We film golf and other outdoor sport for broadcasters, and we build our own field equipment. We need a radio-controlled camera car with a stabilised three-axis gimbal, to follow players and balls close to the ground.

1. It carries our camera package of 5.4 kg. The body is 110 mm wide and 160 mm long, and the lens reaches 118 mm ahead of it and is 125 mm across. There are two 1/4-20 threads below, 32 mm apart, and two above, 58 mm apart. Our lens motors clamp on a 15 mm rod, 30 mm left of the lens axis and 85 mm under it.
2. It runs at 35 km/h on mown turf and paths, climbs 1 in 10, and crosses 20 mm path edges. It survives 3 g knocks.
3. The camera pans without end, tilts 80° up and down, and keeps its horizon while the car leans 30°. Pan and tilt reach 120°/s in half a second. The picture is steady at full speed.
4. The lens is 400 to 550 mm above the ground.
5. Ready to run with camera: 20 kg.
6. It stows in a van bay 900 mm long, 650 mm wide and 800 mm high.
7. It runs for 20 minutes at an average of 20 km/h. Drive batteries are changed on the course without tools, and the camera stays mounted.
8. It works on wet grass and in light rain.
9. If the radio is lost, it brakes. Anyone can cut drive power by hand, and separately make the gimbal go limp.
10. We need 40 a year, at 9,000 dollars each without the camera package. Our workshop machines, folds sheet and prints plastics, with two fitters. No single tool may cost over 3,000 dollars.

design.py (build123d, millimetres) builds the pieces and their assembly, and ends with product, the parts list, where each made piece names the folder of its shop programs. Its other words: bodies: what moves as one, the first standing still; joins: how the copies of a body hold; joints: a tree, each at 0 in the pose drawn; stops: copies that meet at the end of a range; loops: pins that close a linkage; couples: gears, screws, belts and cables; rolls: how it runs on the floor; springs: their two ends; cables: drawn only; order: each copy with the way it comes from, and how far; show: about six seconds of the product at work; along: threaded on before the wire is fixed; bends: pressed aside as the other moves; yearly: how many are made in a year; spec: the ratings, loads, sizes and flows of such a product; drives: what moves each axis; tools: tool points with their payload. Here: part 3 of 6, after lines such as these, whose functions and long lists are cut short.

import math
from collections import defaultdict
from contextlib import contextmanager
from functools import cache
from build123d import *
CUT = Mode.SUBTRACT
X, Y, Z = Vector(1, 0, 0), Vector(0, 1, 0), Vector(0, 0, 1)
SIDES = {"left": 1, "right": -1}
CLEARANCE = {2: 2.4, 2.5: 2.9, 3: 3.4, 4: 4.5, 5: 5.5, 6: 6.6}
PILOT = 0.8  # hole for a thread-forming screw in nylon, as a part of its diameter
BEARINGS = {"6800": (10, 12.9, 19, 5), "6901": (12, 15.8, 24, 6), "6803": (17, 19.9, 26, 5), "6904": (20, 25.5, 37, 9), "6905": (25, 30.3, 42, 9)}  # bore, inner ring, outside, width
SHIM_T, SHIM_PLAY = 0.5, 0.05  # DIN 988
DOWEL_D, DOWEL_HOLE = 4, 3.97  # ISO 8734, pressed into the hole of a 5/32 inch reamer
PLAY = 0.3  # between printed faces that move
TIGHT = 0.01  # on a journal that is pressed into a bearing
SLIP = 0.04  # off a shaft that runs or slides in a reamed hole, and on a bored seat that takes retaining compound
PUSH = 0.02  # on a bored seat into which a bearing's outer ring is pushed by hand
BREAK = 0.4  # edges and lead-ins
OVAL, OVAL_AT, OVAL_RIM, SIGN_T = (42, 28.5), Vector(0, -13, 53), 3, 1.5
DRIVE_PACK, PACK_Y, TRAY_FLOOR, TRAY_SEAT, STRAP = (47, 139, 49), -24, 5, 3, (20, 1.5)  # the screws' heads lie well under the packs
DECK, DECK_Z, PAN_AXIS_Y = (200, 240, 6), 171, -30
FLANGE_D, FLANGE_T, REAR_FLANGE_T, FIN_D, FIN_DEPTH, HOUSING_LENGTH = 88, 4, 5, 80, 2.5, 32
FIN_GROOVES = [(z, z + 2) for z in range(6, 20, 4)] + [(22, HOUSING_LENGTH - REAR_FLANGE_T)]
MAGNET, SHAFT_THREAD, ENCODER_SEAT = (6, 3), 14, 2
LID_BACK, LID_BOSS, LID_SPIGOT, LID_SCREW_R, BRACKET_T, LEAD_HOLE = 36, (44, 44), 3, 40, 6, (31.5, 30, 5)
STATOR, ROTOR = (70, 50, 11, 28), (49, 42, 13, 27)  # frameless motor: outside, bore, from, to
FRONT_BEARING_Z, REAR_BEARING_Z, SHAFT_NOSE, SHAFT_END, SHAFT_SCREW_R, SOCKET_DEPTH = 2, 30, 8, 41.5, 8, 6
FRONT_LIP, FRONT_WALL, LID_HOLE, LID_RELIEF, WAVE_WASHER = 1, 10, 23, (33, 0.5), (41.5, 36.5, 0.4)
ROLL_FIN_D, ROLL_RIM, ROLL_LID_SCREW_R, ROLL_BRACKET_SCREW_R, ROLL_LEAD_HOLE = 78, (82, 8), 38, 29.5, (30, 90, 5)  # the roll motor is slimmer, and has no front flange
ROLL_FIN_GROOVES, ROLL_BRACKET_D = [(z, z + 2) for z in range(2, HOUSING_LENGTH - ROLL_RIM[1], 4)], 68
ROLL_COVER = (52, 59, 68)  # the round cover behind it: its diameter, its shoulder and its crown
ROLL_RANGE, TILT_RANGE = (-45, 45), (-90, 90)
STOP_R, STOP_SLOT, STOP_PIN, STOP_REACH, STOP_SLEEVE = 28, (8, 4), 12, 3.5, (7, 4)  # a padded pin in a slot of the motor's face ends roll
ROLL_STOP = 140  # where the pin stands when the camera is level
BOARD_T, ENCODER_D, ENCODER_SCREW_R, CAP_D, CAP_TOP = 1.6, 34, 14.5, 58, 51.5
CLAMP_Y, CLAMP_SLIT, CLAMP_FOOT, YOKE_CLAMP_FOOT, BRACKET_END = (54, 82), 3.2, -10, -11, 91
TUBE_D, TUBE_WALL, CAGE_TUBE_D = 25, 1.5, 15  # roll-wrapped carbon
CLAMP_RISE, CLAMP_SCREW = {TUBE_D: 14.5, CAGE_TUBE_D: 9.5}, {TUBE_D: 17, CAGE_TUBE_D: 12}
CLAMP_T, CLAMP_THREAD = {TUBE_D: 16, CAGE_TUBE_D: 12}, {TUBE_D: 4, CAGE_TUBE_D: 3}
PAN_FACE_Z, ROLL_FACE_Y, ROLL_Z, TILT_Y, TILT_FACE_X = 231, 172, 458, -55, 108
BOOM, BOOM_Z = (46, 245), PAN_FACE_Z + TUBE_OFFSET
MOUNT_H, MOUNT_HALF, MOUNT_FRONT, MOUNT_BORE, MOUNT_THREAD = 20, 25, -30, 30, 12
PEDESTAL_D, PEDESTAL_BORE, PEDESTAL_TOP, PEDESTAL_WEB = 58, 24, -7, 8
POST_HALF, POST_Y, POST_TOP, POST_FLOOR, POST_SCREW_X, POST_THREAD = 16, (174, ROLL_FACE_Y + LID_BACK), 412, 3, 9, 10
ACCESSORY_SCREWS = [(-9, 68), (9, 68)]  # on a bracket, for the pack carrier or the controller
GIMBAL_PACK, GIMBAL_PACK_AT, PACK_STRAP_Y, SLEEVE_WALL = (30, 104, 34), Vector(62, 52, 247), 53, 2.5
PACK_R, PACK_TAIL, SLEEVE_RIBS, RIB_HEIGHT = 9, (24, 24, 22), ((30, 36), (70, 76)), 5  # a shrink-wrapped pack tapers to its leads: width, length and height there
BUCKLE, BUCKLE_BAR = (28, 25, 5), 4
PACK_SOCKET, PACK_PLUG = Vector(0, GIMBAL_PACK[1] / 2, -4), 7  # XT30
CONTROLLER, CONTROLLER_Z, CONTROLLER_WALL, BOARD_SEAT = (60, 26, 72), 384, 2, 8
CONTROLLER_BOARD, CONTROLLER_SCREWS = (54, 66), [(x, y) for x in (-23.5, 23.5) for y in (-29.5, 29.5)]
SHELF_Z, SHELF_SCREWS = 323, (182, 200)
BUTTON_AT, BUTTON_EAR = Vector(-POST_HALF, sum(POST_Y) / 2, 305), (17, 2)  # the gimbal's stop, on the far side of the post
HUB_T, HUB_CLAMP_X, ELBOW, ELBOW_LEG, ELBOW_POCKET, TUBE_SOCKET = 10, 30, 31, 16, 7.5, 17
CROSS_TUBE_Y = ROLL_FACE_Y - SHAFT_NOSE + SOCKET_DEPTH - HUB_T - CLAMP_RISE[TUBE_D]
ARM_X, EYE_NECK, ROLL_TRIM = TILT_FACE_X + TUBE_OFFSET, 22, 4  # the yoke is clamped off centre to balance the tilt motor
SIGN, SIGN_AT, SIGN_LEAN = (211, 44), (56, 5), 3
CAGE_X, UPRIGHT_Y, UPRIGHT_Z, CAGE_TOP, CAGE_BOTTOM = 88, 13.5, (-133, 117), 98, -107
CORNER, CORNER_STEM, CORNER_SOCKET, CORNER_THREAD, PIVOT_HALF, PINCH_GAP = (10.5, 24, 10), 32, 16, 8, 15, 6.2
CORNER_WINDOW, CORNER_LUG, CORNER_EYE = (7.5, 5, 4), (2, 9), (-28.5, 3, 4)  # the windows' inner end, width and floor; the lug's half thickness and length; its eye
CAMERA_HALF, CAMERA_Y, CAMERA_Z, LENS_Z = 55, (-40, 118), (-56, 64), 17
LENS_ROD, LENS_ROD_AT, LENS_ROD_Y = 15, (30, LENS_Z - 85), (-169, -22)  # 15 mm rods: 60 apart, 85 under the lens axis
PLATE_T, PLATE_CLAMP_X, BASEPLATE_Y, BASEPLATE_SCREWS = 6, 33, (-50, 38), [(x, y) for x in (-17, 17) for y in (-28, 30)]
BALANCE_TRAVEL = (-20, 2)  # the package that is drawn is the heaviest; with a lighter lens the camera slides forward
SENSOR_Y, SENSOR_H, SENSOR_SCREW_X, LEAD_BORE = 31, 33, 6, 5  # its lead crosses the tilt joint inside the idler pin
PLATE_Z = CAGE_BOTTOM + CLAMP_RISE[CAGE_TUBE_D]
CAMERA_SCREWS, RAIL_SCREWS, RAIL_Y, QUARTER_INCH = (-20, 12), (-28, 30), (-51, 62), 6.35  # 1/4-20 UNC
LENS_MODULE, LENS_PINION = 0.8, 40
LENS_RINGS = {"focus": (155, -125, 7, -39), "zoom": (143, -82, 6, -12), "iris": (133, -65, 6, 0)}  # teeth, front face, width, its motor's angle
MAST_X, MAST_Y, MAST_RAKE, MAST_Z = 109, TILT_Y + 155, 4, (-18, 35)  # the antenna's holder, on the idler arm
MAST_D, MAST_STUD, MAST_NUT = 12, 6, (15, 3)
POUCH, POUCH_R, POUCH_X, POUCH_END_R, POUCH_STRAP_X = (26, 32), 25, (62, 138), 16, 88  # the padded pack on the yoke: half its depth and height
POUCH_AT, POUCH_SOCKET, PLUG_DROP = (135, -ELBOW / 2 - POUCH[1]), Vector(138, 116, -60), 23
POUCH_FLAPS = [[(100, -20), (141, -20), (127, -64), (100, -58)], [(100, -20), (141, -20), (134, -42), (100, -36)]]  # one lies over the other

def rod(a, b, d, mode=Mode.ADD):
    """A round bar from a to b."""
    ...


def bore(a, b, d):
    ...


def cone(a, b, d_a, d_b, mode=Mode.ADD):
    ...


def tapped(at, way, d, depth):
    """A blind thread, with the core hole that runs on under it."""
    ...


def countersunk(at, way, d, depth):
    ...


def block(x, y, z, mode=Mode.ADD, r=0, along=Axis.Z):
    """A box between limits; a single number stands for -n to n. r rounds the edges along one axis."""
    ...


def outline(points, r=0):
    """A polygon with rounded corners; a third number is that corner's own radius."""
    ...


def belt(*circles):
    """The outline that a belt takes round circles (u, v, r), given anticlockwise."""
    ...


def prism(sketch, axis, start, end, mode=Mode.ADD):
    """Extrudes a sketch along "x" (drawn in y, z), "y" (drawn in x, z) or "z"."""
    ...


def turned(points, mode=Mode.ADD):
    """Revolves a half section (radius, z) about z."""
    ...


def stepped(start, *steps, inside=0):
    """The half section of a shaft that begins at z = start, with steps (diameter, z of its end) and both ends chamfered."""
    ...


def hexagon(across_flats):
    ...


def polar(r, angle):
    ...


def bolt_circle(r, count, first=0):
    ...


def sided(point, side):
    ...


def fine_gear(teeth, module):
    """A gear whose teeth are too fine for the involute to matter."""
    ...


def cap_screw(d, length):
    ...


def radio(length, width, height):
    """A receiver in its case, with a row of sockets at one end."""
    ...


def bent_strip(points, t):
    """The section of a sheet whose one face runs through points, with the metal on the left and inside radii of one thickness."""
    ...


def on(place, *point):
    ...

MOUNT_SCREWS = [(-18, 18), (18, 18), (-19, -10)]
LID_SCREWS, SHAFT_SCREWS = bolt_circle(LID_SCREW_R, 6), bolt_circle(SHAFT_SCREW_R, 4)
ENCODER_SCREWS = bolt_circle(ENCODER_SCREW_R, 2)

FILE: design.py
ROLL_LID_SCREWS, ROLL_LID_THREAD, ROLL_BRACKET_SCREWS = bolt_circle(ROLL_LID_SCREW_R, 4, 45), 6, bolt_circle(ROLL_BRACKET_SCREW_R, 6)
LID_INSIDE = REAR_BEARING_Z + BEARINGS["6904"][3] + LID_RELIEF[1]


def motor_housing(front, fin_d, grooves, rim_d, rim_t):
    """front: the outline from the face to the first fin."""
    seat, lip, back = BEARINGS["6905"][2] + PUSH, WAVE_WASHER[1] / 2, HOUSING_LENGTH - rim_t
    fins = [p for a, b in grooves for p in ((fin_d / 2, a), (fin_d / 2 - FIN_DEPTH, a), (fin_d / 2 - FIN_DEPTH, b), (fin_d / 2, b))][:-1]
    turned([(lip, 0), *front, *fins, (rim_d / 2, back), (rim_d / 2, HOUSING_LENGTH),
            (STATOR[0] / 2 + BREAK, HOUSING_LENGTH), (STATOR[0] / 2, HOUSING_LENGTH - BREAK), (STATOR[0] / 2, STATOR[2]), (STATOR[0] / 2 - 2, STATOR[2]),
            (STATOR[0] / 2 - 2, FRONT_WALL), (seat / 2 + BREAK, FRONT_WALL), (seat / 2, FRONT_WALL - BREAK), (seat / 2, FRONT_LIP), (lip, FRONT_LIP)])


def make_motor_housing():
    rim = FLANGE_D / 2
    with BuildPart() as part:
        motor_housing([(rim - 1, 0), (rim, 1), (rim, FLANGE_T), (FIN_D / 2, FLANGE_T)], FIN_D, FIN_GROOVES, FLANGE_D, REAR_FLANGE_T)
        for x, y in LID_SCREWS:
            bore((x, y, HOUSING_LENGTH), (x, y, HOUSING_LENGTH - REAR_FLANGE_T), 3)
    return part.part


def make_roll_housing():
    short = math.degrees((STOP_SLOT[0] - STOP_SLEEVE[0]) / 2 / STOP_R)  # the sleeve is thinner than the slot is wide
    with BuildPart() as part:
        motor_housing([(ROLL_FIN_D / 2 - BREAK, 0), (ROLL_FIN_D / 2, BREAK)], ROLL_FIN_D, ROLL_FIN_GROOVES, *ROLL_RIM)
        with BuildSketch():
            SlotArc(Edge.make_circle(STOP_R, start_angle=ROLL_STOP + ROLL_RANGE[0] + short, end_angle=ROLL_STOP + ROLL_RANGE[1] - short), STOP_SLOT[0])
        extrude(amount=STOP_SLOT[1], mode=CUT)
        for x, y in ROLL_LID_SCREWS:
            tapped((x, y, HOUSING_LENGTH), -Z, 2.5, ROLL_LID_THREAD)
    return part.part


def make_wave_washer():
    """It is 2.5 high when free, and is drawn as it sits, where it loads both bearings with about 100 N."""
    outside, inside, t = WAVE_WASHER
    low, high = FRONT_LIP - SHIM_PLAY, FRONT_BEARING_Z - t + SHIM_PLAY
    with BuildPart() as part:
        prism(bent_strip([(10 * k, high if k % 2 else low) for k in range(-3, 4)], t), "y", -outside, outside)
        turned([(inside / 2, 0), (outside / 2, 0), (outside / 2, FRONT_WALL), (inside / 2, FRONT_WALL)], Mode.INTERSECT)
    return part.part


def make_stop_sleeve():
    outside, length = STOP_SLEEVE
    with BuildPart() as part:
        rod((0, 0, 0), Z * length, outside)
        bore((0, 0, 0), Z * length, DOWEL_D - 0.1)
    return part.part


def motor_lid(d, lid_screws, size, lead):
    _, _, seat, width = BEARINGS["6904"]
    turned(stepped(HOUSING_LENGTH - LID_SPIGOT, (STATOR[0] - SLIP, HOUSING_LENGTH), (d, LID_BACK), LID_BOSS, inside=LID_HOLE))
    bore(Z * (HOUSING_LENGTH - LID_SPIGOT), Z * (REAR_BEARING_Z + width), seat + SLIP)
    bore(Z * REAR_BEARING_Z, Z * LID_INSIDE, LID_RELIEF[0])
    for x, y in lid_screws:
        bore((x, y, HOUSING_LENGTH), (x, y, LID_BACK), CLEARANCE[size])
    for x, y in ENCODER_SCREWS:
        bore((x, y, LID_BOSS[1]), (x, y, LID_INSIDE), 2.5)
    lead_hole(*lead)


def make_motor_lid():
    with BuildPart() as part:
        motor_lid(FLANGE_D, LID_SCREWS, 3, LEAD_HOLE)
    return part.part


def make_roll_lid():
    with BuildPart() as part:
        motor_lid(ROLL_RIM[0], ROLL_LID_SCREWS, 2.5, ROLL_LEAD_HOLE)
        for x, y in ROLL_BRACKET_SCREWS:
            bore((x, y, HOUSING_LENGTH - LID_SPIGOT), (x, y, LID_BACK), 3)
    return part.part


def lead_hole(r, angle, d):
    x, y = polar(r, angle)
    bore((x, y, 0), (x, y, LID_BACK + BRACKET_T), d)


def make_cable_bush():
    with BuildPart() as part:
        turned(stepped(HOUSING_LENGTH - LID_SPIGOT, (LEAD_HOLE[2] + 0.2, LID_BACK + BRACKET_T), (6, LID_BACK + BRACKET_T + 1), inside=3.5))
    return part.part


def make_motor_shaft():
    front, rear = BEARINGS["6905"], BEARINGS["6904"]
    with BuildPart() as part:
        turned(stepped(-SHAFT_NOSE, (front[0] - SLIP, FRONT_BEARING_Z - 1), (front[0] + TIGHT, FRONT_BEARING_Z + front[3]), (front[1] - 0.4, ROTOR[2] - 1), (ROTOR[1] + 3, ROTOR[2]),
                       (ROTOR[1] - SLIP, ROTOR[3]), (rear[1] - 0.4, REAR_BEARING_Z), (rear[0] + TIGHT, REAR_BEARING_Z + rear[3]), (12, SHAFT_END)))
        bore(Z * SHAFT_END, Z * (SHAFT_END - MAGNET[1]), MAGNET[0] + 0.1)
        for x, y in SHAFT_SCREWS:
            tapped((x, y, -SHAFT_NOSE), Z, 4, SHAFT_THREAD)
    return part.part


def make_stator():
    """The laminated ring with its eighteen wound teeth."""
    outside, inside, start, end = STATOR
    with BuildPart() as part:
        rod(Z * start, Z * end, outside - SLIP)
        bore(Z * start, Z * end, inside)
        with Locations(Z * (start + end) / 2):
            with PolarLocations(inside / 2 + 3, 18):
                Box(8, 1.2, end - start, mode=CUT)
    return part.part


def make_rotor():
    outside, inside, start, end = ROTOR
    with BuildPart() as part:
        rod(Z * start, Z * end, outside)
        bore(Z * start, Z * end, inside)
    return part.part


def make_encoder_magnet():
    with BuildPart() as part:
        rod((0, 0, 0), Z * MAGNET[1], MAGNET[0])
    return part.part


def make_encoder_board():
    with BuildPart() as part:
        rod((0, 0, 0), Z * BOARD_T, ENCODER_D + 4)
        for x, y in ENCODER_SCREWS:
            bore((x, y, 0), (x, y, BOARD_T), 2.7)
    return part.part


def encoder_bosses(top):
    """Two screws hold cap and encoder together."""
    board = LID_BOSS[1] + BOARD_T
    for x, y in ENCODER_SCREWS:
        rod((x, y, board), (x, y, top), 8)
        bore((x, y, board), (x, y, top), CLEARANCE[2.5])
        bore((x, y, board + ENCODER_SEAT), (x, y, top + 5), 5)


def make_encoder_cap():
    seat, board, r = LID_BACK + BRACKET_T, LID_BOSS[1] + BOARD_T, CAP_D / 2
    with BuildPart() as part:
        turned([(0, CAP_TOP), (r - 7, CAP_TOP, 6), (r, CAP_TOP - 5, 4), (r, seat + PLAY), (r - 2, seat + PLAY), (r - 2, CAP_TOP - 5.5), (r - 8, CAP_TOP - 2), (0, CAP_TOP - 2)])
        encoder_bosses(CAP_TOP - 1)
        block(4, (LID_BOSS[0] / 2, r + 1), (seat, board + 3), CUT)  # for the encoder's lead
    return part.part


def make_roll_cover():
    (d, shoulder, crown), seat = ROLL_COVER, LID_BACK + BRACKET_T + PLAY
    dome = lambda wall: [(0, crown - wall), (d / 2 - 13 - wall / 3, crown - wall, 20 - wall), (d / 2 - wall, shoulder - wall / 2, 8 - wall), (d / 2 - wall, seat)]
    with BuildPart() as part:
        turned(dome(0) + dome(2)[::-1])
        encoder_bosses(shoulder + 4)
        block((-8, 4), (LID_BOSS[0] / 2, d), (seat, LID_BOSS[1] + BOARD_T + 4), CUT)  # for the encoder's lead
    return part.part


def bracket(d, lid_screws, lead, screw_x, sunk):
    """The plate on a motor's lid; its tongue points to +y."""
    with BuildPart() as part:
        rod(Z * LID_BACK, Z * (LID_BACK + BRACKET_T), d)
        block(22, (0, BRACKET_END), (LID_BACK, LID_BACK + BRACKET_T), r=5)
        bore(Z * LID_BACK, Z * (LID_BACK + BRACKET_T), LID_BOSS[0] + 0.5)
        for x, y in lid_screws:
            bore((x, y, LID_BACK), (x, y, LID_BACK + BRACKET_T), CLEARANCE[3])
        for x, y in [(way * screw_x, y) for way in (-1, 1) for y in CLAMP_Y]:
            if sunk:
                countersunk((x, y, LID_BACK + BRACKET_T), -Z, 4, BRACKET_T)
            else:
                bore((x, y, LID_BACK), (x, y, LID_BACK + BRACKET_T), CLEARANCE[4])
        for x, y in ACCESSORY_SCREWS:
            bore((x, y, LID_BACK), (x, y, LID_BACK + BRACKET_T), 3)
        lead_hole(*lead)
    return part.part


def make_motor_bracket():
    return bracket(FLANGE_D, LID_SCREWS, LEAD_HOLE, CLAMP_SCREW[TUBE_D], False)


def make_roll_bracket():
    return bracket(ROLL_BRACKET_D, ROLL_BRACKET_SCREWS, ROLL_LEAD_HOLE, POST_SCREW_X, True)


# ================================================================ pedestal, boom and post
MOUNT_PINCH = Vector(MOUNT_HALF, -22.5, MOUNT_H / 2)


def make_gimbal_mount():
    with BuildPart() as part:
        block(MOUNT_HALF, (MOUNT_FRONT, MOUNT_HALF), (0, MOUNT_H), r=3.5)
        bore((0, 0, 0), Z * MOUNT_H, MOUNT_BORE)
        block(PINCH_GAP / 2, (MOUNT_FRONT, 0), (0, MOUNT_H), CUT)
        bore(MOUNT_PINCH, MOUNT_PINCH - X * MOUNT_HALF, CLEARANCE[5])
        bore(MOUNT_PINCH - X * MOUNT_HALF, sided(MOUNT_PINCH, -1), 5)
        for x, y in MOUNT_SCREWS:
            tapped((x, y, 0), Z, 5, MOUNT_THREAD)
    return part.part


def make_pedestal():
    """z = 0 lies in the pan motor's face, as for the motor's own pieces."""
    seat = DECK_Z + DECK[2] + MOUNT_H - PAN_FACE_Z
    with BuildPart() as part:
        turned(stepped(seat - MOUNT_H + 1, (MOUNT_BORE - SLIP, seat), (PEDESTAL_D, PEDESTAL_TOP), (38, SOCKET_DEPTH - SHAFT_NOSE)))
        bore(Z * -SHAFT_NOSE, (0, 0, 0), BEARINGS["6905"][0])
        bore(Z * (seat - MOUNT_H), Z * (-SHAFT_NOSE - PEDESTAL_WEB), PEDESTAL_BORE)
        for x, y in SHAFT_SCREWS:
            bore((x, y, -SHAFT_NOSE), (x, y, -SHAFT_NOSE - PEDESTAL_WEB), CLEARANCE[4])
    return part.part


def slit_clamp(d, foot=CLAMP_FOOT, threaded=True):
    """The tube runs along z; the face at +y lies on a plate. Both screws come through the plate, or, if the clamp has no threads, go into it."""
    rise, screw, t, thread = CLAMP_RISE[d], CLAMP_SCREW[d], CLAMP_T[d], CLAMP_THREAD[d]
    half = screw + thread + 1
    with BuildPart() as part:
        block(half, (foot, rise), t / 2, r=1.5)
        Cylinder(d / 2 + 3, t)
        block(half, (rise, rise + 5), t / 2, CUT)
        fillet([e for e in part.edges().filter_by(Axis.Z) if abs(e.center().Y - foot) < 1e-4 and abs(e.center().X) < d / 2], 4.5)
        Cylinder(d / 2, t, mode=CUT)
        block((0, half), (0, CLAMP_SLIT), t / 2, CUT)
        for x in (-screw, screw):
            bore((x, rise, 0), (x, 0, 0), CLEARANCE[thread])
            bore((x, 0, 0), (x, foot, 0), thread if threaded else CLEARANCE[thread])
    return part.part


def make_tube_clamp():
    return slit_clamp(TUBE_D)


def make_yoke_clamp():
    """Tightened from the camera's side, with the cross tube in it."""
    return slit_clamp(TUBE_D, YOKE_CLAMP_FOOT, threaded=False)


def make_cage_clamp():
    return slit_clamp(CAGE_TUBE_D)


ELBOW_END = ELBOW / 2 + ELBOW_LEG
TUBES = {"Boom": (TUBE_D, BOOM[1] - BOOM[0]), "Cross tube": (TUBE_D, 2 * (ARM_X - ELBOW_END + TUBE_SOCKET)),
         "Motor arm": (TUBE_D, CROSS_TUBE_Y - ELBOW_END + TUBE_SOCKET - TILT_Y - BOOM[0]), "Idler arm": (TUBE_D, CROSS_TUBE_Y - ELBOW_END + TUBE_SOCKET - TILT_Y - EYE_NECK),
         "Cage upright": (CAGE_TUBE_D, UPRIGHT_Z[1] - UPRIGHT_Z[0]), "Cage tube": (CAGE_TUBE_D, 2 * (CAGE_X - CORNER_STEM + CORNER_SOCKET))}


def carbon_tube(name):
    d, length = TUBES[name]
    with BuildPart() as part:
        rod((0, 0, 0), Z * length, d - SLIP)
        bore((0, 0, 0), Z * length, d - 2 * TUBE_WALL)
    return part.part


def make_boom():
    return carbon_tube("Boom")


def make_cross_tube():
    return carbon_tube("Cross tube")


def make_motor_arm():
    return carbon_tube("Motor arm")


def make_idler_arm():
    return carbon_tube("Idler arm")


def make_cage_upright():
    return carbon_tube("Cage upright")


def make_cage_tube():
    return carbon_tube("Cage tube")


def make_boom_plug():
    with BuildPart() as part:
        turned([(0, -8), (TUBE_D / 2 - TUBE_WALL, -8), (TUBE_D / 2 - TUBE_WALL, 0), (TUBE_D / 2, 0), (TUBE_D / 2, 2.5, 1.5), (0, 2.5)])
    return part.part


POST_FOOT, POST_LEDGE, POST_LUG_Y, POST_BOTTOM, POST_LUG_BOTTOM = 20, BOOM_Z + 7, (184, POST_Y[1]), BOOM_Z - 15, BOOM_Z - 21.5  # its foot is wider, and clamps the boom
POST_PINCH = Vector(POST_FOOT, POST_LUG_Y[1] - 10, BOOM_Z - 16.5)
FAR_PINCH, FAR_THREAD = Vector(-POST_FOOT, POST_LUG_Y[0] + 6, POST_PINCH.Z), 8  # a second screw, from the far side
PINCH_BLOCK, PINCH_FORK = (10, (-5, 10), 11), (5, 4)  # about its screw: half length, height and thickness; the fork's half width and its floor
BUTTON_SCREWS = [BUTTON_AT + Z * (way * BUTTON_EAR[0]) for way in (-1, 1)]


def make_post():
    side = [(POST_FOOT, POST_BOTTOM, 2), (POST_FOOT, POST_LEDGE, 1), (POST_HALF, POST_LEDGE + POST_FOOT - POST_HALF, 6.5), (POST_HALF, POST_TOP, 2)]
    with BuildPart() as part:
        prism(outline([(-x, z, r) for x, z, r in side[::-1]] + side), "y", *POST_Y)
        block(POST_FOOT, POST_LUG_Y, (POST_LUG_BOTTOM, BOOM_Z), r=0.5, along=Axis.Y)
        block(POST_HALF - 4, (POST_Y[0] + POST_FLOOR, POST_Y[1]), (BOOM_Z + 20, ROLL_Z - CLAMP_Y[1] - 8), CUT, r=6.5, along=Axis.Y)
        block(POST_HALF - 4, (POST_Y[0] + POST_FLOOR, POST_Y[1]), (ROLL_Z - CLAMP_Y[1] + 6, ROLL_Z - CLAMP_Y[0] - 6), CUT, r=6.5, along=Axis.Y)  # under the bracket
        bore((0, POST_Y[0], BOOM_Z), (0, POST_Y[1], BOOM_Z), TUBE_D)
        block(PINCH_GAP / 2, POST_Y, (POST_LUG_BOTTOM, BOOM_Z), CUT)
        bore(POST_PINCH, POST_PINCH - X * POST_FOOT, CLEARANCE[5])
        bore(POST_PINCH - X * POST_FOOT, sided(POST_PINCH, -1), 5)
        bore(FAR_PINCH, FAR_PINCH + X * POST_FOOT, CLEARANCE[5])
        tapped(FAR_PINCH + X * (POST_FOOT + PINCH_GAP / 2), X, 5, FAR_THREAD)
        for way in (-1, 1):
            for y in CLAMP_Y:
                tapped((way * POST_SCREW_X, POST_Y[1], ROLL_Z - y), -Y, 4, POST_THREAD)
        for y in SHELF_SCREWS:
            bore((POST_HALF, y, SHELF_Z), (0, y, SHELF_Z), 3)
        for screw in BUTTON_SCREWS:
            bore(screw, screw + X * POST_HALF, 3)
    return part.part


def make_pinch_block():
    """Spreads the pinch screw's load over the jaw, and guards its head. z = 0 lies on the post, and y runs up it."""
    (half, height, t), (fork, floor) = PINCH_BLOCK, PINCH_FORK
    with BuildPart() as part:
        block(half, height, (0, t), r=2)
        block(fork, (height[0], height[1]), (floor, t), CUT)
        bore((0, 0, 0), Z * floor, CLEARANCE[5])
    return part.part


def make_stop_button():
    """z = 0 lies on the post, and x runs up it."""
    ear, t = BUTTON_EAR
    with BuildPart() as part:
        block(12, 12, (0, 18), r=3)
        block(ear + 4, 5, (0, t), r=3)
        turned([(0, 18), (6, 18), (6, 23), (11, 23), (11, 29, 4), (0, 29)])
        for x in (-ear, ear):
            bore((x, 0, 0), (x, 0, t), CLEARANCE[3])
    return part.part


def make_pack_carrier():
    """A bridge over the pan bracket, with a sleeve for a pack at each side."""
    top, at, (w, _, h) = PAN_FACE_Z + LID_BACK + BRACKET_T, GIMBAL_PACK_AT, GIMBAL_PACK
    inner, outer, low, high = at.X - w / 2 - SLEEVE_WALL, at.X + w / 2, at.Z - h / 2, at.Z + h / 2
    gap, (front, _), (_, back) = (PACK_STRAP_Y - STRAP[0] / 2 - 0.5, PACK_STRAP_Y + STRAP[0] / 2 + 0.5), *SLEEVE_RIBS
    rib, bevel = RIB_HEIGHT, PACK_R - 1
    with BuildPart() as part:
        block((0, at.X), (ACCESSORY_SCREWS[0][1] - 8, ACCESSORY_SCREWS[0][1] + 8), (top, top + 3))
        prism(outline([(inner, low - SLEEVE_WALL, 3), (outer + SLEEVE_WALL, low - SLEEVE_WALL), (outer + SLEEVE_WALL, high + SLEEVE_WALL), (inner, high + SLEEVE_WALL, 3)], PACK_R + SLEEVE_WALL), "y", front, back)
        for span in SLEEVE_RIBS:
            prism(outline([(inner, low - rib), (outer + rib - bevel, low - rib), (outer + rib, low - rib + bevel), (outer + rib, high + rib - bevel), (outer + rib - bevel, high + rib), (inner, high + rib)], 3), "y", *span)
        prism(outline([(inner, high), (at.X + 8, high), (at.X + 8, high + rib), (at.X, top + 3), (inner, top + 3)]), "y", gap[1], back)
        block((at.X - w / 2, outer + PLAY), (0, 100), (low - PLAY, high + PLAY), CUT, r=PACK_R, along=Axis.Y)
        for x, z in (((at.X - w / 2, at.X + w), (low - rib, high + rib)), ((0, at.X), (low - rib, low)), ((inner - 2, at.X), (high, high + rib))):
            block(x, gap, z, CUT)  # the strap's way
        with Locations((outer, PACK_STRAP_Y, at.Z)):
            block((-1, BUCKLE[2]), BUCKLE[0] / 2 + 0.5, BUCKLE[1] / 2 + 0.5, CUT)
        mirror(about=Plane.YZ)
        for x, y in ACCESSORY_SCREWS:
            bore((x, y, top), (x, y, top + 3), CLEARANCE[3])
    return part.part


def make_gimbal_pack_strap():
    """About the pack's middle; it runs round the pack and the sleeve's inner wall."""
    (w, _, h), (width, t) = GIMBAL_PACK, STRAP
    room = lambda m: outline([(-w / 2 - SLEEVE_WALL - m, -h / 2 - m, m), (w / 2 + m, -h / 2 - m), (w / 2 + m, h / 2 + m), (-w / 2 - SLEEVE_WALL - m, h / 2 + m, m)], PACK_R + m)
    with BuildPart() as part:
        prism(room(t) - room(0), "y", -width / 2, width / 2)
    return part.part


def make_strap_buckle():
    """x = 0 lies on the pack; the strap runs under its two long bars."""
    length, height, t = BUCKLE
    with BuildPart() as part:
        block((0, t), length / 2, height / 2, r=3, along=Axis.X)
        fillet(part.faces().sort_by(Axis.X)[-1].edges(), 1)
        block((0, t), length / 2 - BUCKLE_BAR, height / 2 - BUCKLE_BAR, CUT, r=1.5, along=Axis.X)
        block((0, STRAP[1]), STRAP[0] / 2, height, CUT)
    return part.part

def make_gimbal_pack():
    (w, length, h), (tail_w, tail, tail_h) = GIMBAL_PACK, PACK_TAIL
    section = lambda y, across, high, r: Plane.XZ.offset(-y) * outline([(-across / 2, -high / 2), (across / 2, -high / 2), (across / 2, high / 2), (-across / 2, high / 2)], r)
    with BuildPart() as part:
        block(w / 2, (-length / 2, length / 2 - tail), h / 2, r=PACK_R, along=Axis.Y)
        fillet(part.faces().sort_by(Axis.Y)[0].edges(), 4)
        loft([section(length / 2 - tail, w, h, PACK_R), section(length / 2 - tail / 2, w - 1.5, h - 3, PACK_R), section(length / 2, tail_w, tail_h, PACK_R - 1)])
        with Locations(PACK_SOCKET):
            block(4.3, (-6, 0), 1.8, CUT, r=1, along=Axis.Y)
    return part.part


def make_pack_plug():
    with BuildPart() as part:
        block(4.3 + TIGHT, (-6, 0), 1.8 + TIGHT, r=1, along=Axis.Y)
        block(5.1, (0, PACK_PLUG), 2.6, r=1.5, along=Axis.Y)
    return part.part


def make_balance_plug():
    with BuildPart() as part:
        block(7.5, 2.2, (0, 8))
        for x in (-5, 5):
            block((x - 0.5, x + 0.5), (2.2, 3), (0, 7))
    return part.part


def make_charging_plug():
    with BuildPart() as part:
        block(2.8, 1.8, (0, 14), r=0.6)
    return part.part


CONTROLLER_FLOOR, LID_T, LID_RIB = 2.5, 2, 5


def make_controller_case():
    """z = 0 lies on the roll bracket; y points down the post."""
    w, depth, h = CONTROLLER
    with BuildPart() as part:
        block(w / 2, h / 2, (0, depth), r=4)
        block(w / 2 - CONTROLLER_WALL, h / 2 - CONTROLLER_WALL, (CONTROLLER_FLOOR, depth), CUT, r=2)
        for x, y in CONTROLLER_SCREWS:
            rod((x, y, 1), (x, y, BOARD_SEAT), 6)
            bore((x, y, 1), (x, y, BOARD_SEAT), 2.5 * PILOT)
        for x, y in ACCESSORY_SCREWS:
            bore((x, y - ROLL_Z + CONTROLLER_Z, 0), (x, y - ROLL_Z + CONTROLLER_Z, CONTROLLER_FLOOR), CLEARANCE[3])
        block(16, h, (depth - 11, depth), CUT)  # the looms leave at the top and the bottom
    return part.part


def make_controller_lid():
    w, depth, h = CONTROLLER
    with BuildPart() as part:
        block(w / 2, h / 2, (depth, depth + LID_T), r=4)
        for k in range(-7, 8):
            block(w / 2 - (11 if abs(k) > 5 else 0), (4.5 * k - 1, 4.5 * k + 1), (depth + LID_T, depth + LID_T + LID_RIB))
        for way in (-1, 1):  # hoods over the two rows of power plugs
            block(20, (way * 21.5, way * h / 2), (depth, depth + LID_T + LID_RIB), r=1)
            block(18.8, (way * 23, way * (h / 2 - 1.5)), (depth, depth + LID_T + LID_RIB - 1.5), CUT)
        for k in range(-2, 3):
            block(17, (9 * k + 1.5, 9 * k + 3), (depth, depth + LID_T), CUT)  # vents
        for x, y in CONTROLLER_SCREWS:
            rod((x, y, BOARD_SEAT + BOARD_T), (x, y, depth), 6)
            bore((x, y, 0), (x, y, depth + LID_T), CLEARANCE[2.5])
    return part.part


def make_controller_board():
    with BuildPart() as part:
        block(CONTROLLER_BOARD[0] / 2, CONTROLLER_BOARD[1] / 2, (0, BOARD_T), r=2)
        for x, y in CONTROLLER_SCREWS:
            bore((x, y, 0), (x, y, BOARD_T), 2.7)
    return part.part


def make_gimbal_receiver():
    with BuildPart() as part:
        add(radio(61, 44, 15))
        socket_at = Vector(29, 18.5, 9)  # its antenna, on an SMA socket
        rod(socket_at, socket_at + X * 14, 6)
        rod(socket_at, socket_at + X * 27, 3.6)
        prism(Pos(socket_at.Y, socket_at.Z) * hexagon(8), "x", socket_at.X + 6, socket_at.X + 11)
    return part.part


def make_motion_receiver():
    with BuildPart() as part:
        block(18, 18, (0, 12), r=3)
        prism(outline([(-14, -14), (7, -14), (7, -9), (10, -6), (10, 6), (7, 9), (7, 14), (-14, 14)], 1.5), "z", 11.4, 12, CUT)
        for y, d in ((-8, 4), (0, 6), (8, 3)):
            rod((14, y, 12), (14, y, 13), d)
    return part.part


def make_satellite_receiver():
    with BuildPart() as part:
        block(6, 15, (0, 9), r=1.5)
    return part.part


def make_receiver_shelf():
    with BuildPart() as part:
        block((POST_HALF, POST_HALF + 2), (POST_Y[0] + 1, POST_Y[1] - 1), (SHELF_Z - 22, SHELF_Z + 6), r=2, along=Axis.X)
        block((POST_HALF + 2, POST_HALF + 5), (POST_Y[0] + 1, POST_Y[1] - 1), (SHELF_Z - 7, SHELF_Z - 5))
        for y in SHELF_SCREWS:
            bore((POST_HALF, y, SHELF_Z), (POST_HALF + 2, y, SHELF_Z), CLEARANCE[3])
    return part.part


# ================================================================ yoke
HUB_FACE = SOCKET_DEPTH - SHAFT_NOSE
HUB_HALF = (HUB_CLAMP_X + CLAMP_T[TUBE_D] / 2, CLAMP_SCREW[TUBE_D] + 6)
HUB_CLAMP_SCREWS = [(a * HUB_CLAMP_X, b * CLAMP_SCREW[TUBE_D]) for a in (-1, 1) for b in (-1, 1)]
JUNCTION, JUNCTION_SCREWS, JUNCTION_THREAD, HUB_STOP = (26, 33, 28), (-12, 12), 7, polar(STOP_R, ROLL_STOP)


def make_roll_hub():
    """In the roll motor's coordinates."""
    with BuildPart() as part:
        block(*HUB_HALF, (HUB_FACE - HUB_T, HUB_FACE), r=3)
        bore(Z * -SHAFT_NOSE, Z * HUB_FACE, BEARINGS["6905"][0])
        for x, y in SHAFT_SCREWS:
            countersunk((x, y, HUB_FACE - HUB_T), Z, 4, HUB_T)
        for x, y in HUB_CLAMP_SCREWS:
            bore((x, y, HUB_FACE - HUB_T), (x, y, HUB_FACE), 4)
        bore((*HUB_STOP, HUB_FACE - HUB_T), (*HUB_STOP, HUB_FACE), DOWEL_HOLE)
        for x in JUNCTION_SCREWS:
            tapped((x, HUB_HALF[1], HUB_FACE - HUB_T / 2), -Y, 3, JUNCTION_THREAD)
    return part.part


def make_junction_box():
    """Under the roll hub, where the loom divides; open below."""
    top, (half, height, depth) = HUB_HALF[1], JUNCTION
    with BuildPart() as part:
        block(half, (top, top + height), (HUB_FACE - depth, HUB_FACE), r=8, along=Axis.Y)
        block(half - 2, (top + 3, top + height), (HUB_FACE - depth + 2, HUB_FACE - 2), CUT, r=6, along=Axis.Y)
        bore((-half, top + 14, HUB_FACE - 18), (half, top + 14, HUB_FACE - 18), 9)
        for x in JUNCTION_SCREWS:
            bore((x, top, HUB_FACE - HUB_T / 2), (x, top + 3, HUB_FACE - HUB_T / 2), CLEARANCE[3])
    return part.part


def pouch_section(margin=0):
    """In the yoke's y and z."""
    (y, z), (long, high) = POUCH_AT, POUCH
    return outline([(y - long - margin, z - high - margin), (y + long + margin, z - high - margin), (y + long + margin, z + high + margin), (y - long - margin, z + high + margin)], POUCH_R + margin)


def pillow(margin=0):
    with BuildPart() as part:
        prism(pouch_section(margin), "x", POUCH_X[0] - margin, POUCH_X[1] + margin)
        fillet(part.edges().filter_by(Axis.X, reverse=True), POUCH_END_R + margin)
    return part.part


def make_padded_pack():
    """The video transmitter's supply, in a neoprene pouch with a hook-and-loop flap. It hangs under the yoke's near corner, outside the camera's sweep."""
    with BuildPart() as part:
        add(pillow())
        for layer, flap in enumerate(POUCH_FLAPS, 1):
            with BuildPart(mode=Mode.PRIVATE) as fold:
                prism(outline(flap, 2), "x", POUCH_X[1] - 2 * POUCH_END_R, POUCH_X[1] + 10)
                add(pillow(layer * STRAP[1]), mode=Mode.INTERSECT)
            add(fold.part)
        rod(POUCH_SOCKET - X * 12, POUCH_SOCKET, 10)
        bore(POUCH_SOCKET - X * 8, POUCH_SOCKET, 5.5)
    return part.part


def make_pouch_strap():
    (y, z), (long, high), (width, t) = POUCH_AT, POUCH, STRAP
    corners = [(y + a * (long - POUCH_R), z + b * (high - POUCH_R), POUCH_R) for a, b in ((-1, 1), (-1, -1), (1, -1), (1, 1))]
    room = lambda m: belt(*((u, v, r + m) for u, v, r in (*corners, (CROSS_TUBE_Y, 0, (TUBE_D - SLIP) / 2))))
    with BuildPart() as part:
        prism(room(t) - room(0), "x", POUCH_STRAP_X - width / 2, POUCH_STRAP_X + width / 2)
    return part.part


def make_angled_plug():
    """Its pin points to -z and its body to -y."""
    with BuildPart() as part:
        rod(Z * -8, Z * 3, 5.5 + 2 * TIGHT)
        rod((0, 4, 5), (0, -PLUG_DROP + 8, 5), 8)
        rod((0, 0, 0), Z * 5, 7)
        prism(Pos(0, 5) * hexagon(9), "y", -4, 1)
        cone((0, 8 - PLUG_DROP, 5), (0, -PLUG_DROP, 5), 9, 7)
    return part.part


def make_yoke_elbow():
    """Its sockets open toward -x and -y."""
    half = ELBOW / 2
    with BuildPart() as part:
        prism(outline([(-half, -half), (half, -half), (half, half, 12), (-half, half)]), "z", -half, half)
        for way in (-X, -Y):
            rod(way * half, way * ELBOW_END, ELBOW - 1)
            bore(way * ELBOW_END, way * (ELBOW_END - TUBE_SOCKET), TUBE_D)
        block(9, 9, (-half, ELBOW_POCKET), CUT, r=4.5)
    return part.part


IDLER_BEARING_X, IDLER_THREAD = 8, 9  # from the arm's middle


def make_idler_eye():
    _, _, seat, _ = BEARINGS["6800"]
    with BuildPart() as part:
        rod(X * (-TUBE_D / 2), X * (ELBOW / 2), 28)
        block((-TUBE_D / 2, ELBOW / 2), (0, EYE_NECK), TUBE_D / 2)
        fillet([e for e in part.edges().filter_by(Axis.X) if 0 < e.center().Y < EYE_NECK / 2 and abs(abs(e.center().Z) - TUBE_D / 2) < 1e-4], 6.5)
        rod(Y * EYE_NECK, Y * (EYE_NECK + 18), TUBE_D - 2 * TUBE_WALL - SLIP)
        bore(X * -TUBE_D, X * TUBE_D, seat - 3)
        bore(X * IDLER_BEARING_X, X * TUBE_D, seat + SLIP)
    return part.part


PIVOT_FLOOR = TILT_FACE_X - SHAFT_NOSE


def make_idler_pin():
    """z is the cage's x."""
    journal, _, _, width = BEARINGS["6800"]
    seat = ARM_X + IDLER_BEARING_X
    with BuildPart() as part:
        turned(stepped(PIVOT_FLOOR, (BEARINGS["6905"][0] - SLIP, PIVOT_FLOOR + 14), (12.5, seat), (journal - TIGHT, seat + width + 1), inside=LEAD_BORE))
        for y in (-SHAFT_SCREW_R, SHAFT_SCREW_R):
            tapped((0, y, PIVOT_FLOOR), Z, 4, IDLER_THREAD)
    return part.part


MAST = Pos(MAST_X, MAST_Y, 0) * Rot(-MAST_RAKE, 0, 0)


def make_antenna_holder():
    """In the yoke's coordinates. On the yoke, the antenna stays upright and clear of everything however the camera tilts."""
    low, high, half = *MAST_Z, 11
    with BuildPart() as part:
        rod((ARM_X, MAST_Y - half, 0), (ARM_X, MAST_Y + half, 0), TUBE_D + 5)
        block((MAST_X, ARM_X), (MAST_Y - 6, MAST_Y + 6), 11)
        rod(on(MAST, 0, 0, low), on(MAST, 0, 0, high), MAST_D + 5)
        bore((ARM_X, MAST_Y - half, 0), (ARM_X, MAST_Y + half, 0), TUBE_D + PLAY)
        bore(on(MAST, 0, 0, low), on(MAST, 0, 0, high), MAST_D + PLAY)
    return part.part


def make_side_sign():
    with BuildPart() as part:
        block(SIGN[0] / 2, SIGN[1] / 2, (0, SIGN_T), r=1.5)
    return part.part


# ================================================================ cage
def upright_bores(half):
    """Two bores and the gap between them, which the middle screws draw shut."""
    for y in (-UPRIGHT_Y, UPRIGHT_Y):
        bore((0, y, -half), (0, y, half), CAGE_TUBE_D)
    block(PINCH_GAP / 2, UPRIGHT_Y, half, CUT)


def make_corner_clamp():
    """+x points out of the cage."""
    (x, y, z), (start, width, floor), (half, length), (eye_y, eye_w, eye_z) = CORNER, CORNER_WINDOW, CORNER_LUG, CORNER_EYE
    lug = [(-x, 5 - y, 5), (-half, -y - 1, 3.5), (-half, -y - length), (half, -y - length), (half, -y - 1, 3.5), (x, 5 - y, 5)]
    with BuildPart() as part:
        prism(outline([(x, y, 9), (-x, y, 9), (-x, z, 3.5), (-CORNER_STEM, z), (-CORNER_STEM, -z), (-x, -z, 3.5), *lug]), "z", -z, z)
        with BuildSketch(Plane.YZ.offset(floor)):
            for way in (-1, 1):
                SlotCenterPoint((way * (start + y) / 2, 0), (way * start, 0), width)
        extrude(amount=x, mode=CUT)
        with BuildSketch(Plane.YZ):
            SlotCenterPoint((eye_y, 0), (eye_y, eye_z), eye_w)
        extrude(amount=half, both=True, mode=CUT)
        upright_bores(z)
        bore(X * -CORNER_STEM, X * (CORNER_SOCKET - CORNER_STEM), CAGE_TUBE_D)
        bore(X * x, (0, 0, 0), CLEARANCE[4])
        tapped(X * (-PINCH_GAP / 2), -X, 4, CORNER_THREAD)
    return part.part


def make_pivot_clamp():
    x, y, _ = CORNER
    floor = PIVOT_FLOOR - CAGE_X
    face = floor + SOCKET_DEPTH
    with BuildPart() as part:
        prism(outline([(-x, -y, 9), (x, -y, 4), (x, -PIVOT_HALF, 3.5), (face, -PIVOT_HALF), (face, PIVOT_HALF), (x, PIVOT_HALF, 3.5), (x, y, 4), (-x, y, 9)]), "z", -PIVOT_HALF, PIVOT_HALF)
        upright_bores(PIVOT_HALF)
        bore(X * floor, X * 30, BEARINGS["6905"][0])
        bore(X * -x, X * floor, LEAD_BORE)
        for z in (-SHAFT_SCREW_R, SHAFT_SCREW_R):
            bore((-x, 0, z), (floor, 0, z), CLEARANCE[4])
    return part.part


PLATE_SCREWS = [(a * PLATE_CLAMP_X, b * CLAMP_SCREW[CAGE_TUBE_D]) for a in (-1, 1) for b in (-1, 1)]
SENSOR_SCREWS = [(way * SENSOR_SCREW_X, SENSOR_Y) for way in (-1, 1)]


def make_camera_plate():
    with BuildPart() as part:
        prism(outline([(-40, -20), (-26, -56), (26, -56), (40, -20), (40, 20), (26, 65), (-26, 65), (-40, 20)], 5), "z", 0, PLATE_T)
        block(8, (-44, 16), (0, PLATE_T), CUT, r=7)
        with BuildSketch():
            with Locations([(x, y + sum(BALANCE_TRAVEL) / 2) for x, y in BASEPLATE_SCREWS]):  # slots to balance the camera fore and aft
                SlotCenterToCenter(BALANCE_TRAVEL[1] - BALANCE_TRAVEL[0], CLEARANCE[4] + 0.3, rotation=90)
        extrude(amount=PLATE_T, mode=CUT)
        for x, y in PLATE_SCREWS + SENSOR_SCREWS:
            countersunk((x, y, PLATE_T), -Z, 3, PLATE_T)
    return part.part


WING_T, BASEPLATE_THREAD, RAIL_H = 23, 8, 19
CAMERA_SCREW_SEAT, ROD_LOCK = 6.2, Vector(44, -38, LENS_ROD_AT[1])
BASEPLATE_POCKET = [(11, (-42, 32)), (19, (-21, 23))]  # half width and span; it widens between the screws


def make_baseplate():
    low, top = PLATE_Z + PLATE_T, CAMERA_Z[0]
    with BuildPart() as part:
        block(23, BASEPLATE_Y, (low, top))
        wing = [(ROD_LOCK.X, BASEPLATE_Y[0]), (ROD_LOCK.X, LENS_ROD_Y[1] + 7, 2), (23, LENS_ROD_Y[1] + 7, 6.5), (23, 0)]
        prism(outline(wing + [(-p[0], *p[1:]) for p in wing[::-1]]), "z", top - WING_T, top)
        for half, span in BASEPLATE_POCKET:
            block(half, span, (low, top - CAMERA_SCREW_SEAT), CUT, r=6.5)
        for side in SIDES.values():
            bore((side * LENS_ROD_AT[0], BASEPLATE_Y[0], LENS_ROD_AT[1]), (side * LENS_ROD_AT[0], LENS_ROD_Y[1], LENS_ROD_AT[1]), LENS_ROD)
            bore(sided(ROD_LOCK, side), sided(ROD_LOCK - X * 14, side), 4)
        for y in CAMERA_SCREWS:
            bore((0, y, top), (0, y, low), CLEARANCE[6])
        for x, y in BASEPLATE_SCREWS:
            tapped((x, y, low), Z, 4, BASEPLATE_THREAD)
    return part.part


RAIL_HALF, RAIL_TOP, RAIL_COUNTERBORE = 11, CAMERA_Z[1] + RAIL_H, 11
RAIL_WALL, RAIL_POCKETS = 3.5, [(-20, 22), (38, 59)]  # it is hollowed from below
SHOE_HALF, SHOE_Z, SHOE_PLAY = 17, (RAIL_TOP - 10, CAGE_TOP - CLAMP_RISE[CAGE_TUBE_D]), 0.05
SHOE_SCREWS, SHOE_LOCK = [(0, way * CLAMP_SCREW[CAGE_TUBE_D]) for way in (-1, 1)], Vector(-SHOE_HALF, 0, RAIL_TOP - 5)


def make_top_rail():
    """Stays on the camera."""
    low = CAMERA_Z[1]
    with BuildPart() as part:
        block(RAIL_HALF, RAIL_Y, (low, RAIL_TOP), r=2)
        for span in RAIL_POCKETS:
            block(RAIL_HALF - RAIL_WALL, span, (low, RAIL_TOP - RAIL_WALL), CUT, r=4.5)
        for y in RAIL_SCREWS:
            bore((0, y, low), (0, y, RAIL_TOP), CLEARANCE[6])
            bore((0, y, low + CAMERA_SCREW_SEAT), (0, y, RAIL_TOP), RAIL_COUNTERBORE)
    return part.part


def make_rail_shoe():
    """The top rail slides in it, to balance the camera or to take it out; the screw in its far cheek locks the rail."""
    with BuildPart() as part:
        block(SHOE_HALF, SHOE_HALF, SHOE_Z, r=2)
        block(RAIL_HALF + SHOE_PLAY, SHOE_HALF, (SHOE_Z[0], RAIL_TOP), CUT)
        for x, y in SHOE_SCREWS:
            countersunk((x, y, RAIL_TOP), Z, 3, SHOE_Z[1] - RAIL_TOP)
        bore(SHOE_LOCK, SHOE_LOCK + X * SHOE_HALF, 4)
    return part.part


# ================================================================ camera package
def make_camera_screw():
    return cap_screw(QUARTER_INCH, 12.7)


PL_MOUNT, MODULE_AT, PICTURE_PLUG_AT = (54, 9), Vector(33, 88, CAMERA_Z[1]), Vector(45, CAMERA_Y[1], 54)


def make_camera():
    (front, back), (low, top), side_x = CAMERA_Y, CAMERA_Z, CAMERA_HALF
    with BuildPart() as part:
        block(side_x, (front, 42), CAMERA_Z, r=8, along=Axis.Y)
        block(side_x, (44, back), (-80, top), r=8, along=Axis.Y)
        block(side_x - 2, (42, 44), (low + 2, top - 2), r=7, along=Axis.Y)
        block((-44, 0), (66, 112), (top, top + 4), r=3)  # the fan's hood
        for k in range(6):
            block((-40, -4), (70 + 7 * k, 73.5 + 7 * k), (top + 1.5, top + 4), CUT)
        block((26, 50), (100, back), (-86, -70), r=3, along=Axis.Y)  # the power inlet
        bore((0, front, LENS_Z), (0, front + PL_MOUNT[1] + 12, LENS_Z), PL_MOUNT[0])
        bore(POWER_PLUG_AT, POWER_PLUG_AT - Z * 6, 8)
        bore(PICTURE_PLUG_AT, PICTURE_PLUG_AT - Y * 6, 7)
        with Locations(MODULE_AT):
            block(5, 9, (-4, 0), CUT)
        for y in (84, 98):  # two capped sockets on its shoulder
            block((side_x - 9, side_x + 2), (y, y + 11), (top - 6, top + 1), r=1.5, along=Axis.X)
        for side in SIDES.values():
            face = lambda a, b: (side * (side_x + a), side * (side_x + b))
            prism(outline([(front + 3, 16), (front + 3, -44), (36, -44), (36, 54), (front + 22, 54)], 2), "x", *face(-0.8, 0), CUT)  # side panels
            block(face(-9, 3), (front, front + 17), (top - 24, top - 3), r=2, along=Axis.Y)  # ribbed corner blocks of the lens mount
            for z in (top - 18, top - 11):
                block(face(1, 3), (front, front + 17), (z, z + 2), CUT)
            for k in range(7):  # air outlets
                block(face(-2, 0), (52 + 8 * k, 56 + 8 * k), (-68, -42), CUT)
            for y, z in ((front + 9, -38), (front + 9, 6), (22, -38), (112, -66), (112, 42)):  # screws
                rod((side * (side_x - 1), y, z), (side * (side_x + 1), y, z), 5)
                prism(Pos(y, z) * hexagon(2.5), "x", *face(-0.5, 1), CUT)
            for k in range(4):  # accessory threads along its top
                bore((side * 34, front + 12 + 18 * k, top), (side * 34, front + 12 + 18 * k, top - 6), QUARTER_INCH)
        block((side_x - 3, side_x), (85, 111), (-36, -19), CUT, r=2, along=Axis.X)  # a bay with two sockets
        for y in (92, 104):
            rod((side_x - 3, y, -27.5), (side_x, y, -27.5), 8)
            bore((side_x - 3, y, -27.5), (side_x, y, -27.5), 5)
        for z, d in ((36, 9), (22, 6), (10, 6)):  # keys
            rod((side_x, 92, z), (side_x + 1.5, 92, z), d)
        for ys, z, way in ((CAMERA_SCREWS, low, 1), (RAIL_SCREWS, top, -1)):
            for y in ys:
                bore((0, y, z), (0, y, z + 8 * way), QUARTER_INCH)
    return part.part


def make_control_module():
    """Takes the operator's commands to the camera; z = 0 lies on the camera's top."""
    with BuildPart() as part:
        block(5 + TIGHT, 9 + TIGHT, (-4, 0))
        block(11, 15, (0, 9), r=2.5)
        for k in range(-2, 4):
            block(11, (4.5 * k - 3.2, 4.5 * k - 1.3), (4, 9), CUT)
    return part.part


LENS_FRONT, GLASS_R, GLASS_SUNK = 158, 50, 12
SCALE_WINDOW = (29, 38)  # half the height of a window at its index edge, and at its ring
LENS_SCALES = [(104, 114, 59, 9), (95, 83, 55.8, 3), (74, 66, 52, 6)]  # focus, zoom and iris: each window's index edge, its other edge, its floor, and its ticks


def ring_seat(name):
    teeth, front, width, _ = LENS_RINGS[name]
    return LENS_MODULE * teeth / 2 - 4, -front - width, -front


def scale_window(index, far, floor):
    """The room that is sunk into both sides of the barrel."""
    near, wide = SCALE_WINDOW
    with BuildPart() as part:
        prism(outline([(-near, index), (near, index), (wide, far), (-wide, far)]), "x", -70, 70)
        bore(Z * index, Z * far, 2 * floor)
    return part.part


def make_lens():
    """z is the distance ahead of the tilt axis."""
    flange = -CAMERA_Y[0]
    seats = {name: [(r, near - 0.1), (r, far + 0.1)] for name in LENS_RINGS for r, near, far in [ring_seat(name)]}
    after = lambda name, r: [(r[0], seats[name][0][1]), *seats[name], (r[1], seats[name][1][1])]
    with BuildPart() as part:
        turned([(0, flange - PL_MOUNT[1]), (PL_MOUNT[0] / 2, flange - PL_MOUNT[1]), (PL_MOUNT[0] / 2, flange), (44, flange), (44, 47), (41, 47), (41, 49), *after("iris", (51, 53)),
                *after("zoom", (55.5, 57)), (58, 92), (61, 98), (61, 100), (60.4, 100), (60.4, 101), (61, 101), (61, 114), *after("focus", (59.5, 59.5)), (60, 128), (60, LENS_FRONT - 2),
                (58, LENS_FRONT), (55, LENS_FRONT), (GLASS_R + 1, LENS_FRONT - GLASS_SUNK), (0, LENS_FRONT - GLASS_SUNK)])
        for index, far, floor, ticks in LENS_SCALES:
            add(scale_window(index, far, floor), mode=CUT)
            with Locations(Z * (index + math.copysign(2.5, far - index))):
                with PolarLocations(floor, ticks, start_angle=-22, angular_range=44, endpoint=True):
                    Box(0.8, 0.6, 3, mode=CUT)
        with Locations(Z * (flange + 4)):  # grips of the breech ring
            with PolarLocations(44, 4, start_angle=45):
                Box(6, 16, 5)
    return part.part


def make_lens_glass():
    seat = LENS_FRONT - GLASS_SUNK
    with BuildPart() as part:
        with BuildSketch(Plane.XZ):
            with BuildLine():
                Polyline((0, seat + 9), (0, seat), (GLASS_R, seat), (GLASS_R, seat + 1))
                TangentArc((0, seat + 9), (GLASS_R, seat + 1), tangent=(1, 0))
            make_face()
        revolve(axis=Axis.Z)
    return part.part


def lens_ring(name):
    r, near, far = ring_seat(name)
    with BuildPart() as part:
        prism(fine_gear(LENS_RINGS[name][0], LENS_MODULE), "z", near, far)
        bore(Z * near, Z * far, 2 * r + 0.1)
    return part.part


def make_focus_ring():
    return lens_ring("focus")


def make_zoom_ring():
    return lens_ring("zoom")


def make_iris_ring():
    return lens_ring("iris")


def make_lens_rod():
    with BuildPart() as part:
        turned(stepped(0, (LENS_ROD - SLIP, LENS_ROD_Y[1] - LENS_ROD_Y[0]), inside=11))
    return part.part


def pinion_at(name):
    teeth, front, _, angle = LENS_RINGS[name]
    x, z = polar(LENS_MODULE * (teeth + LENS_PINION) / 2, angle)
    return Vector(x, front, LENS_Z + z)


LENS_MOTOR_DROP, PLUG_LENGTH = {"focus": 81, "zoom": 88}, 30
LENS_MOTOR_SOCKET = {name: Vector(15.5, LENS_RINGS[name][2] + 11, rise - LENS_MOTOR_DROP[name]) for name, rise in (("focus", 22), ("zoom", 0))}


def lens_motor(name):
    """About its pinion's front face."""
    at, back, drop = pinion_at(name), LENS_RINGS[name][2] + 1, LENS_MOTOR_DROP[name]
    u, v = LENS_ROD_AT[0] - at.X, LENS_ROD_AT[1] - at.Z
    with BuildPart() as part:
        prism(belt((0, 0, 9), (0, -34, 9.5)), "y", back, back + 13)
        block(10, (back, back + 21), (-drop, -28), r=3)
        prism(belt((u, v, 12), (0, v, 8)), "y", back + 4, back + 16)
        bore((u, 0, v), (u, 40, v), LENS_ROD - SLIP)
        block((10, 21), (back + 1, back + 20), (-drop, 22 - drop), r=2)
        bore((0, back, 0), (0, back + 8, 0), 6.1)
        bore(LENS_MOTOR_SOCKET[name] - Z * 6, LENS_MOTOR_SOCKET[name] + Z * 6, 7)
        bore((21, back + 10, 8 - drop), (20, back + 10, 8 - drop), 10)
    return part.part


def make_focus_motor():
    return lens_motor("focus")


def make_zoom_motor():
    return lens_motor("zoom")


def lens_pinion(name):
    width = LENS_RINGS[name][2]
    with BuildPart() as part:
        prism(fine_gear(LENS_PINION, LENS_MODULE), "z", -width, 0)
        rod(Z * -width, Z * (-width - 9), 6)
    return part.part


def make_focus_pinion():
    return lens_pinion("focus")


def make_zoom_pinion():
    return lens_pinion("zoom")


def make_cable_tie():
    with BuildPart() as part:
        block(11.2, 11.7, 2.4, r=4.2)
        block((11, 16), 4, 3, r=1)
        block((13, 14.2), (-26, -4), 2.4)
        block(10, 10.5, 4, CUT, r=3)
    return part.part


LENS_BOX, LENS_BOX_PLUG_X, LENS_BOX_PLUGS, STUB_AT = ((CAMERA_HALF, 73), (26, 82), (-31, 67)), 66, (58, -12), Vector(66, 51, 67)


def make_lens_controller():
    (x0, x1), (y0, y1), (z0, z1) = LENS_BOX
    with BuildPart() as part:
        block(*LENS_BOX, r=2, along=Axis.X)
        block((x1 - 0.6, x1), (50, 51.5), (z0, z1), CUT)
        for y in (y0 + 6, y1 - 6):
            for z in (z0 + 6, z1 - 6):
                rod((x1, y, z), (x1 + 0.8, y, z), 4.5)
        for z in LENS_BOX_PLUGS:
            bore((LENS_BOX_PLUG_X, y1, z), (LENS_BOX_PLUG_X, y1 - 6, z), 7)
        bore(STUB_AT, STUB_AT - Z * 6, 6)
    return part.part


def make_stub_antenna():
    with BuildPart() as part:
        turned([(0, -5), (3, -5), (3, 0), (3.4, 0), (3.4, 13), (3.8, 13), (3.2, 33, 2), (0, 33)])
        prism(hexagon(8), "z", 4, 11)
    return part.part


def make_push_pull_plug():
    with BuildPart() as part:
        ribs = [p for z in (4, 7, 10, 13) for p in ((4.7, z), (4.2, z), (4.2, z + 1), (4.7, z + 1))]
        turned([(0, -6), (3.5, -6), (3.5, 0), (4.7, 0), *ribs, (4.7, 17), (4, 18), (4, 27), (2.6, PLUG_LENGTH), (0, PLUG_LENGTH)])
    return part.part


def make_video_plug():
    with BuildPart() as part:
        turned([(0, -6), (4.8, -6), (4.8, 0), (7, 0), (7, 12), (4.5, 14), (4.5, 28), (5.2, 29), (4.6, 36), (3.4, 56), (0, 56)])
    return part.part


POWER_PLUG_AT = Vector(10, 102, CAMERA_Z[1])


def make_power_plug():
    with BuildPart() as part:
        block(6, 9, (0, 22), r=2.5, along=Axis.X)
        rod(Z * -6, (0, 0, 0), 8)
        cone((0, -9, 17), (0, -27, 17), 8, 5.5)
        for y in (-12, -15, -18, -21):  # ribs of the boot
            rod((0, y, 17), (0, y - 1.5, 17), 8.5)
    return part.part


TRANSMITTER = ((-38, 58), (CAMERA_Y[1], 160), (-10, 48))
MAST_END = MAST_Z[0] - MAST_STUD


def make_video_transmitter():
    with BuildPart() as part:
        block(*TRANSMITTER, r=3, along=Axis.Y)
        for k in range(8):
            block((-31.5 + 11 * k, -25.5 + 11 * k), (157, 160), (-4, 42), CUT)
    return part.part


def make_antenna_base():
    """A feed-through: the antenna screws in above, and the coaxial lead plugs in below."""
    r, seat = MAST_D / 2, MAST_Z[1]
    with BuildPart() as part:
        turned([(0, MAST_END + 6), (4.8, MAST_END + 6), (4.8, MAST_END), (r, MAST_END), (r, seat), (10, seat), (10, seat + 7), (7.5, seat + 10), (7.5, seat + 13), (4, seat + 13), (4, seat + 4), (0, seat + 4)])
    return part.part

def make_antenna_nut():
    flats, height = MAST_NUT
    with BuildPart() as part:
        prism(hexagon(flats), "z", -height, 0)
        bore(Z * -height, (0, 0, 0), MAST_D)
    return part.part


def make_whip_antenna():
    with BuildPart() as part:
        turned([(0, 5), (4, 5), (4, 13), (5.7, 13), (5.7, 117), (3.8, 137), (3.6, 174, 3), (0, 174)])
    return part.part


def make_camera_battery():
    back = CAMERA_Y[1]
    with BuildPart() as part:
        prism(outline([(back, -12), (back, -72), (back + 40, -72, 30), (back + 52, -12, 12)]), "x", -50, 50)
        fillet([edge for face in part.faces().filter_by(Axis.X) for edge in face.edges() if edge.center().Y > back + 1], 10)
    return part.part


def make_inertial_sensor():
    with BuildPart() as part:
        block(10, 8, (-SENSOR_H, 0), r=2)
        for x, _ in SENSOR_SCREWS:
            bore((x, 0, 0), (x, 0, -7), 3)
    return part.part


# ================================================================ where the linkages stand
def solve(error, low, high):
    """Where error changes its sign between low and high."""
    rising = error(high) > 0
    for _ in range(26):
        middle = (low + high) / 2
        low, high = (low, middle) if (error(middle) > 0) == rising else (middle, high)
    return low


def way_of(place, direction=Z):
    return on(place, *direction) - place.position


def frame(origin, z, x=None):
    z = Vector(z).normalized()
    return Location(Plane(origin, z_dir=z) if x is None else Plane(origin, x_dir=x - z * x.dot(z), z_dir=z))


def on_side(place, side):
    """A place on the left, taken over to that side."""
    return frame(sided(place.position, side), sided(way_of(place), side), sided(way_of(place, X), side))
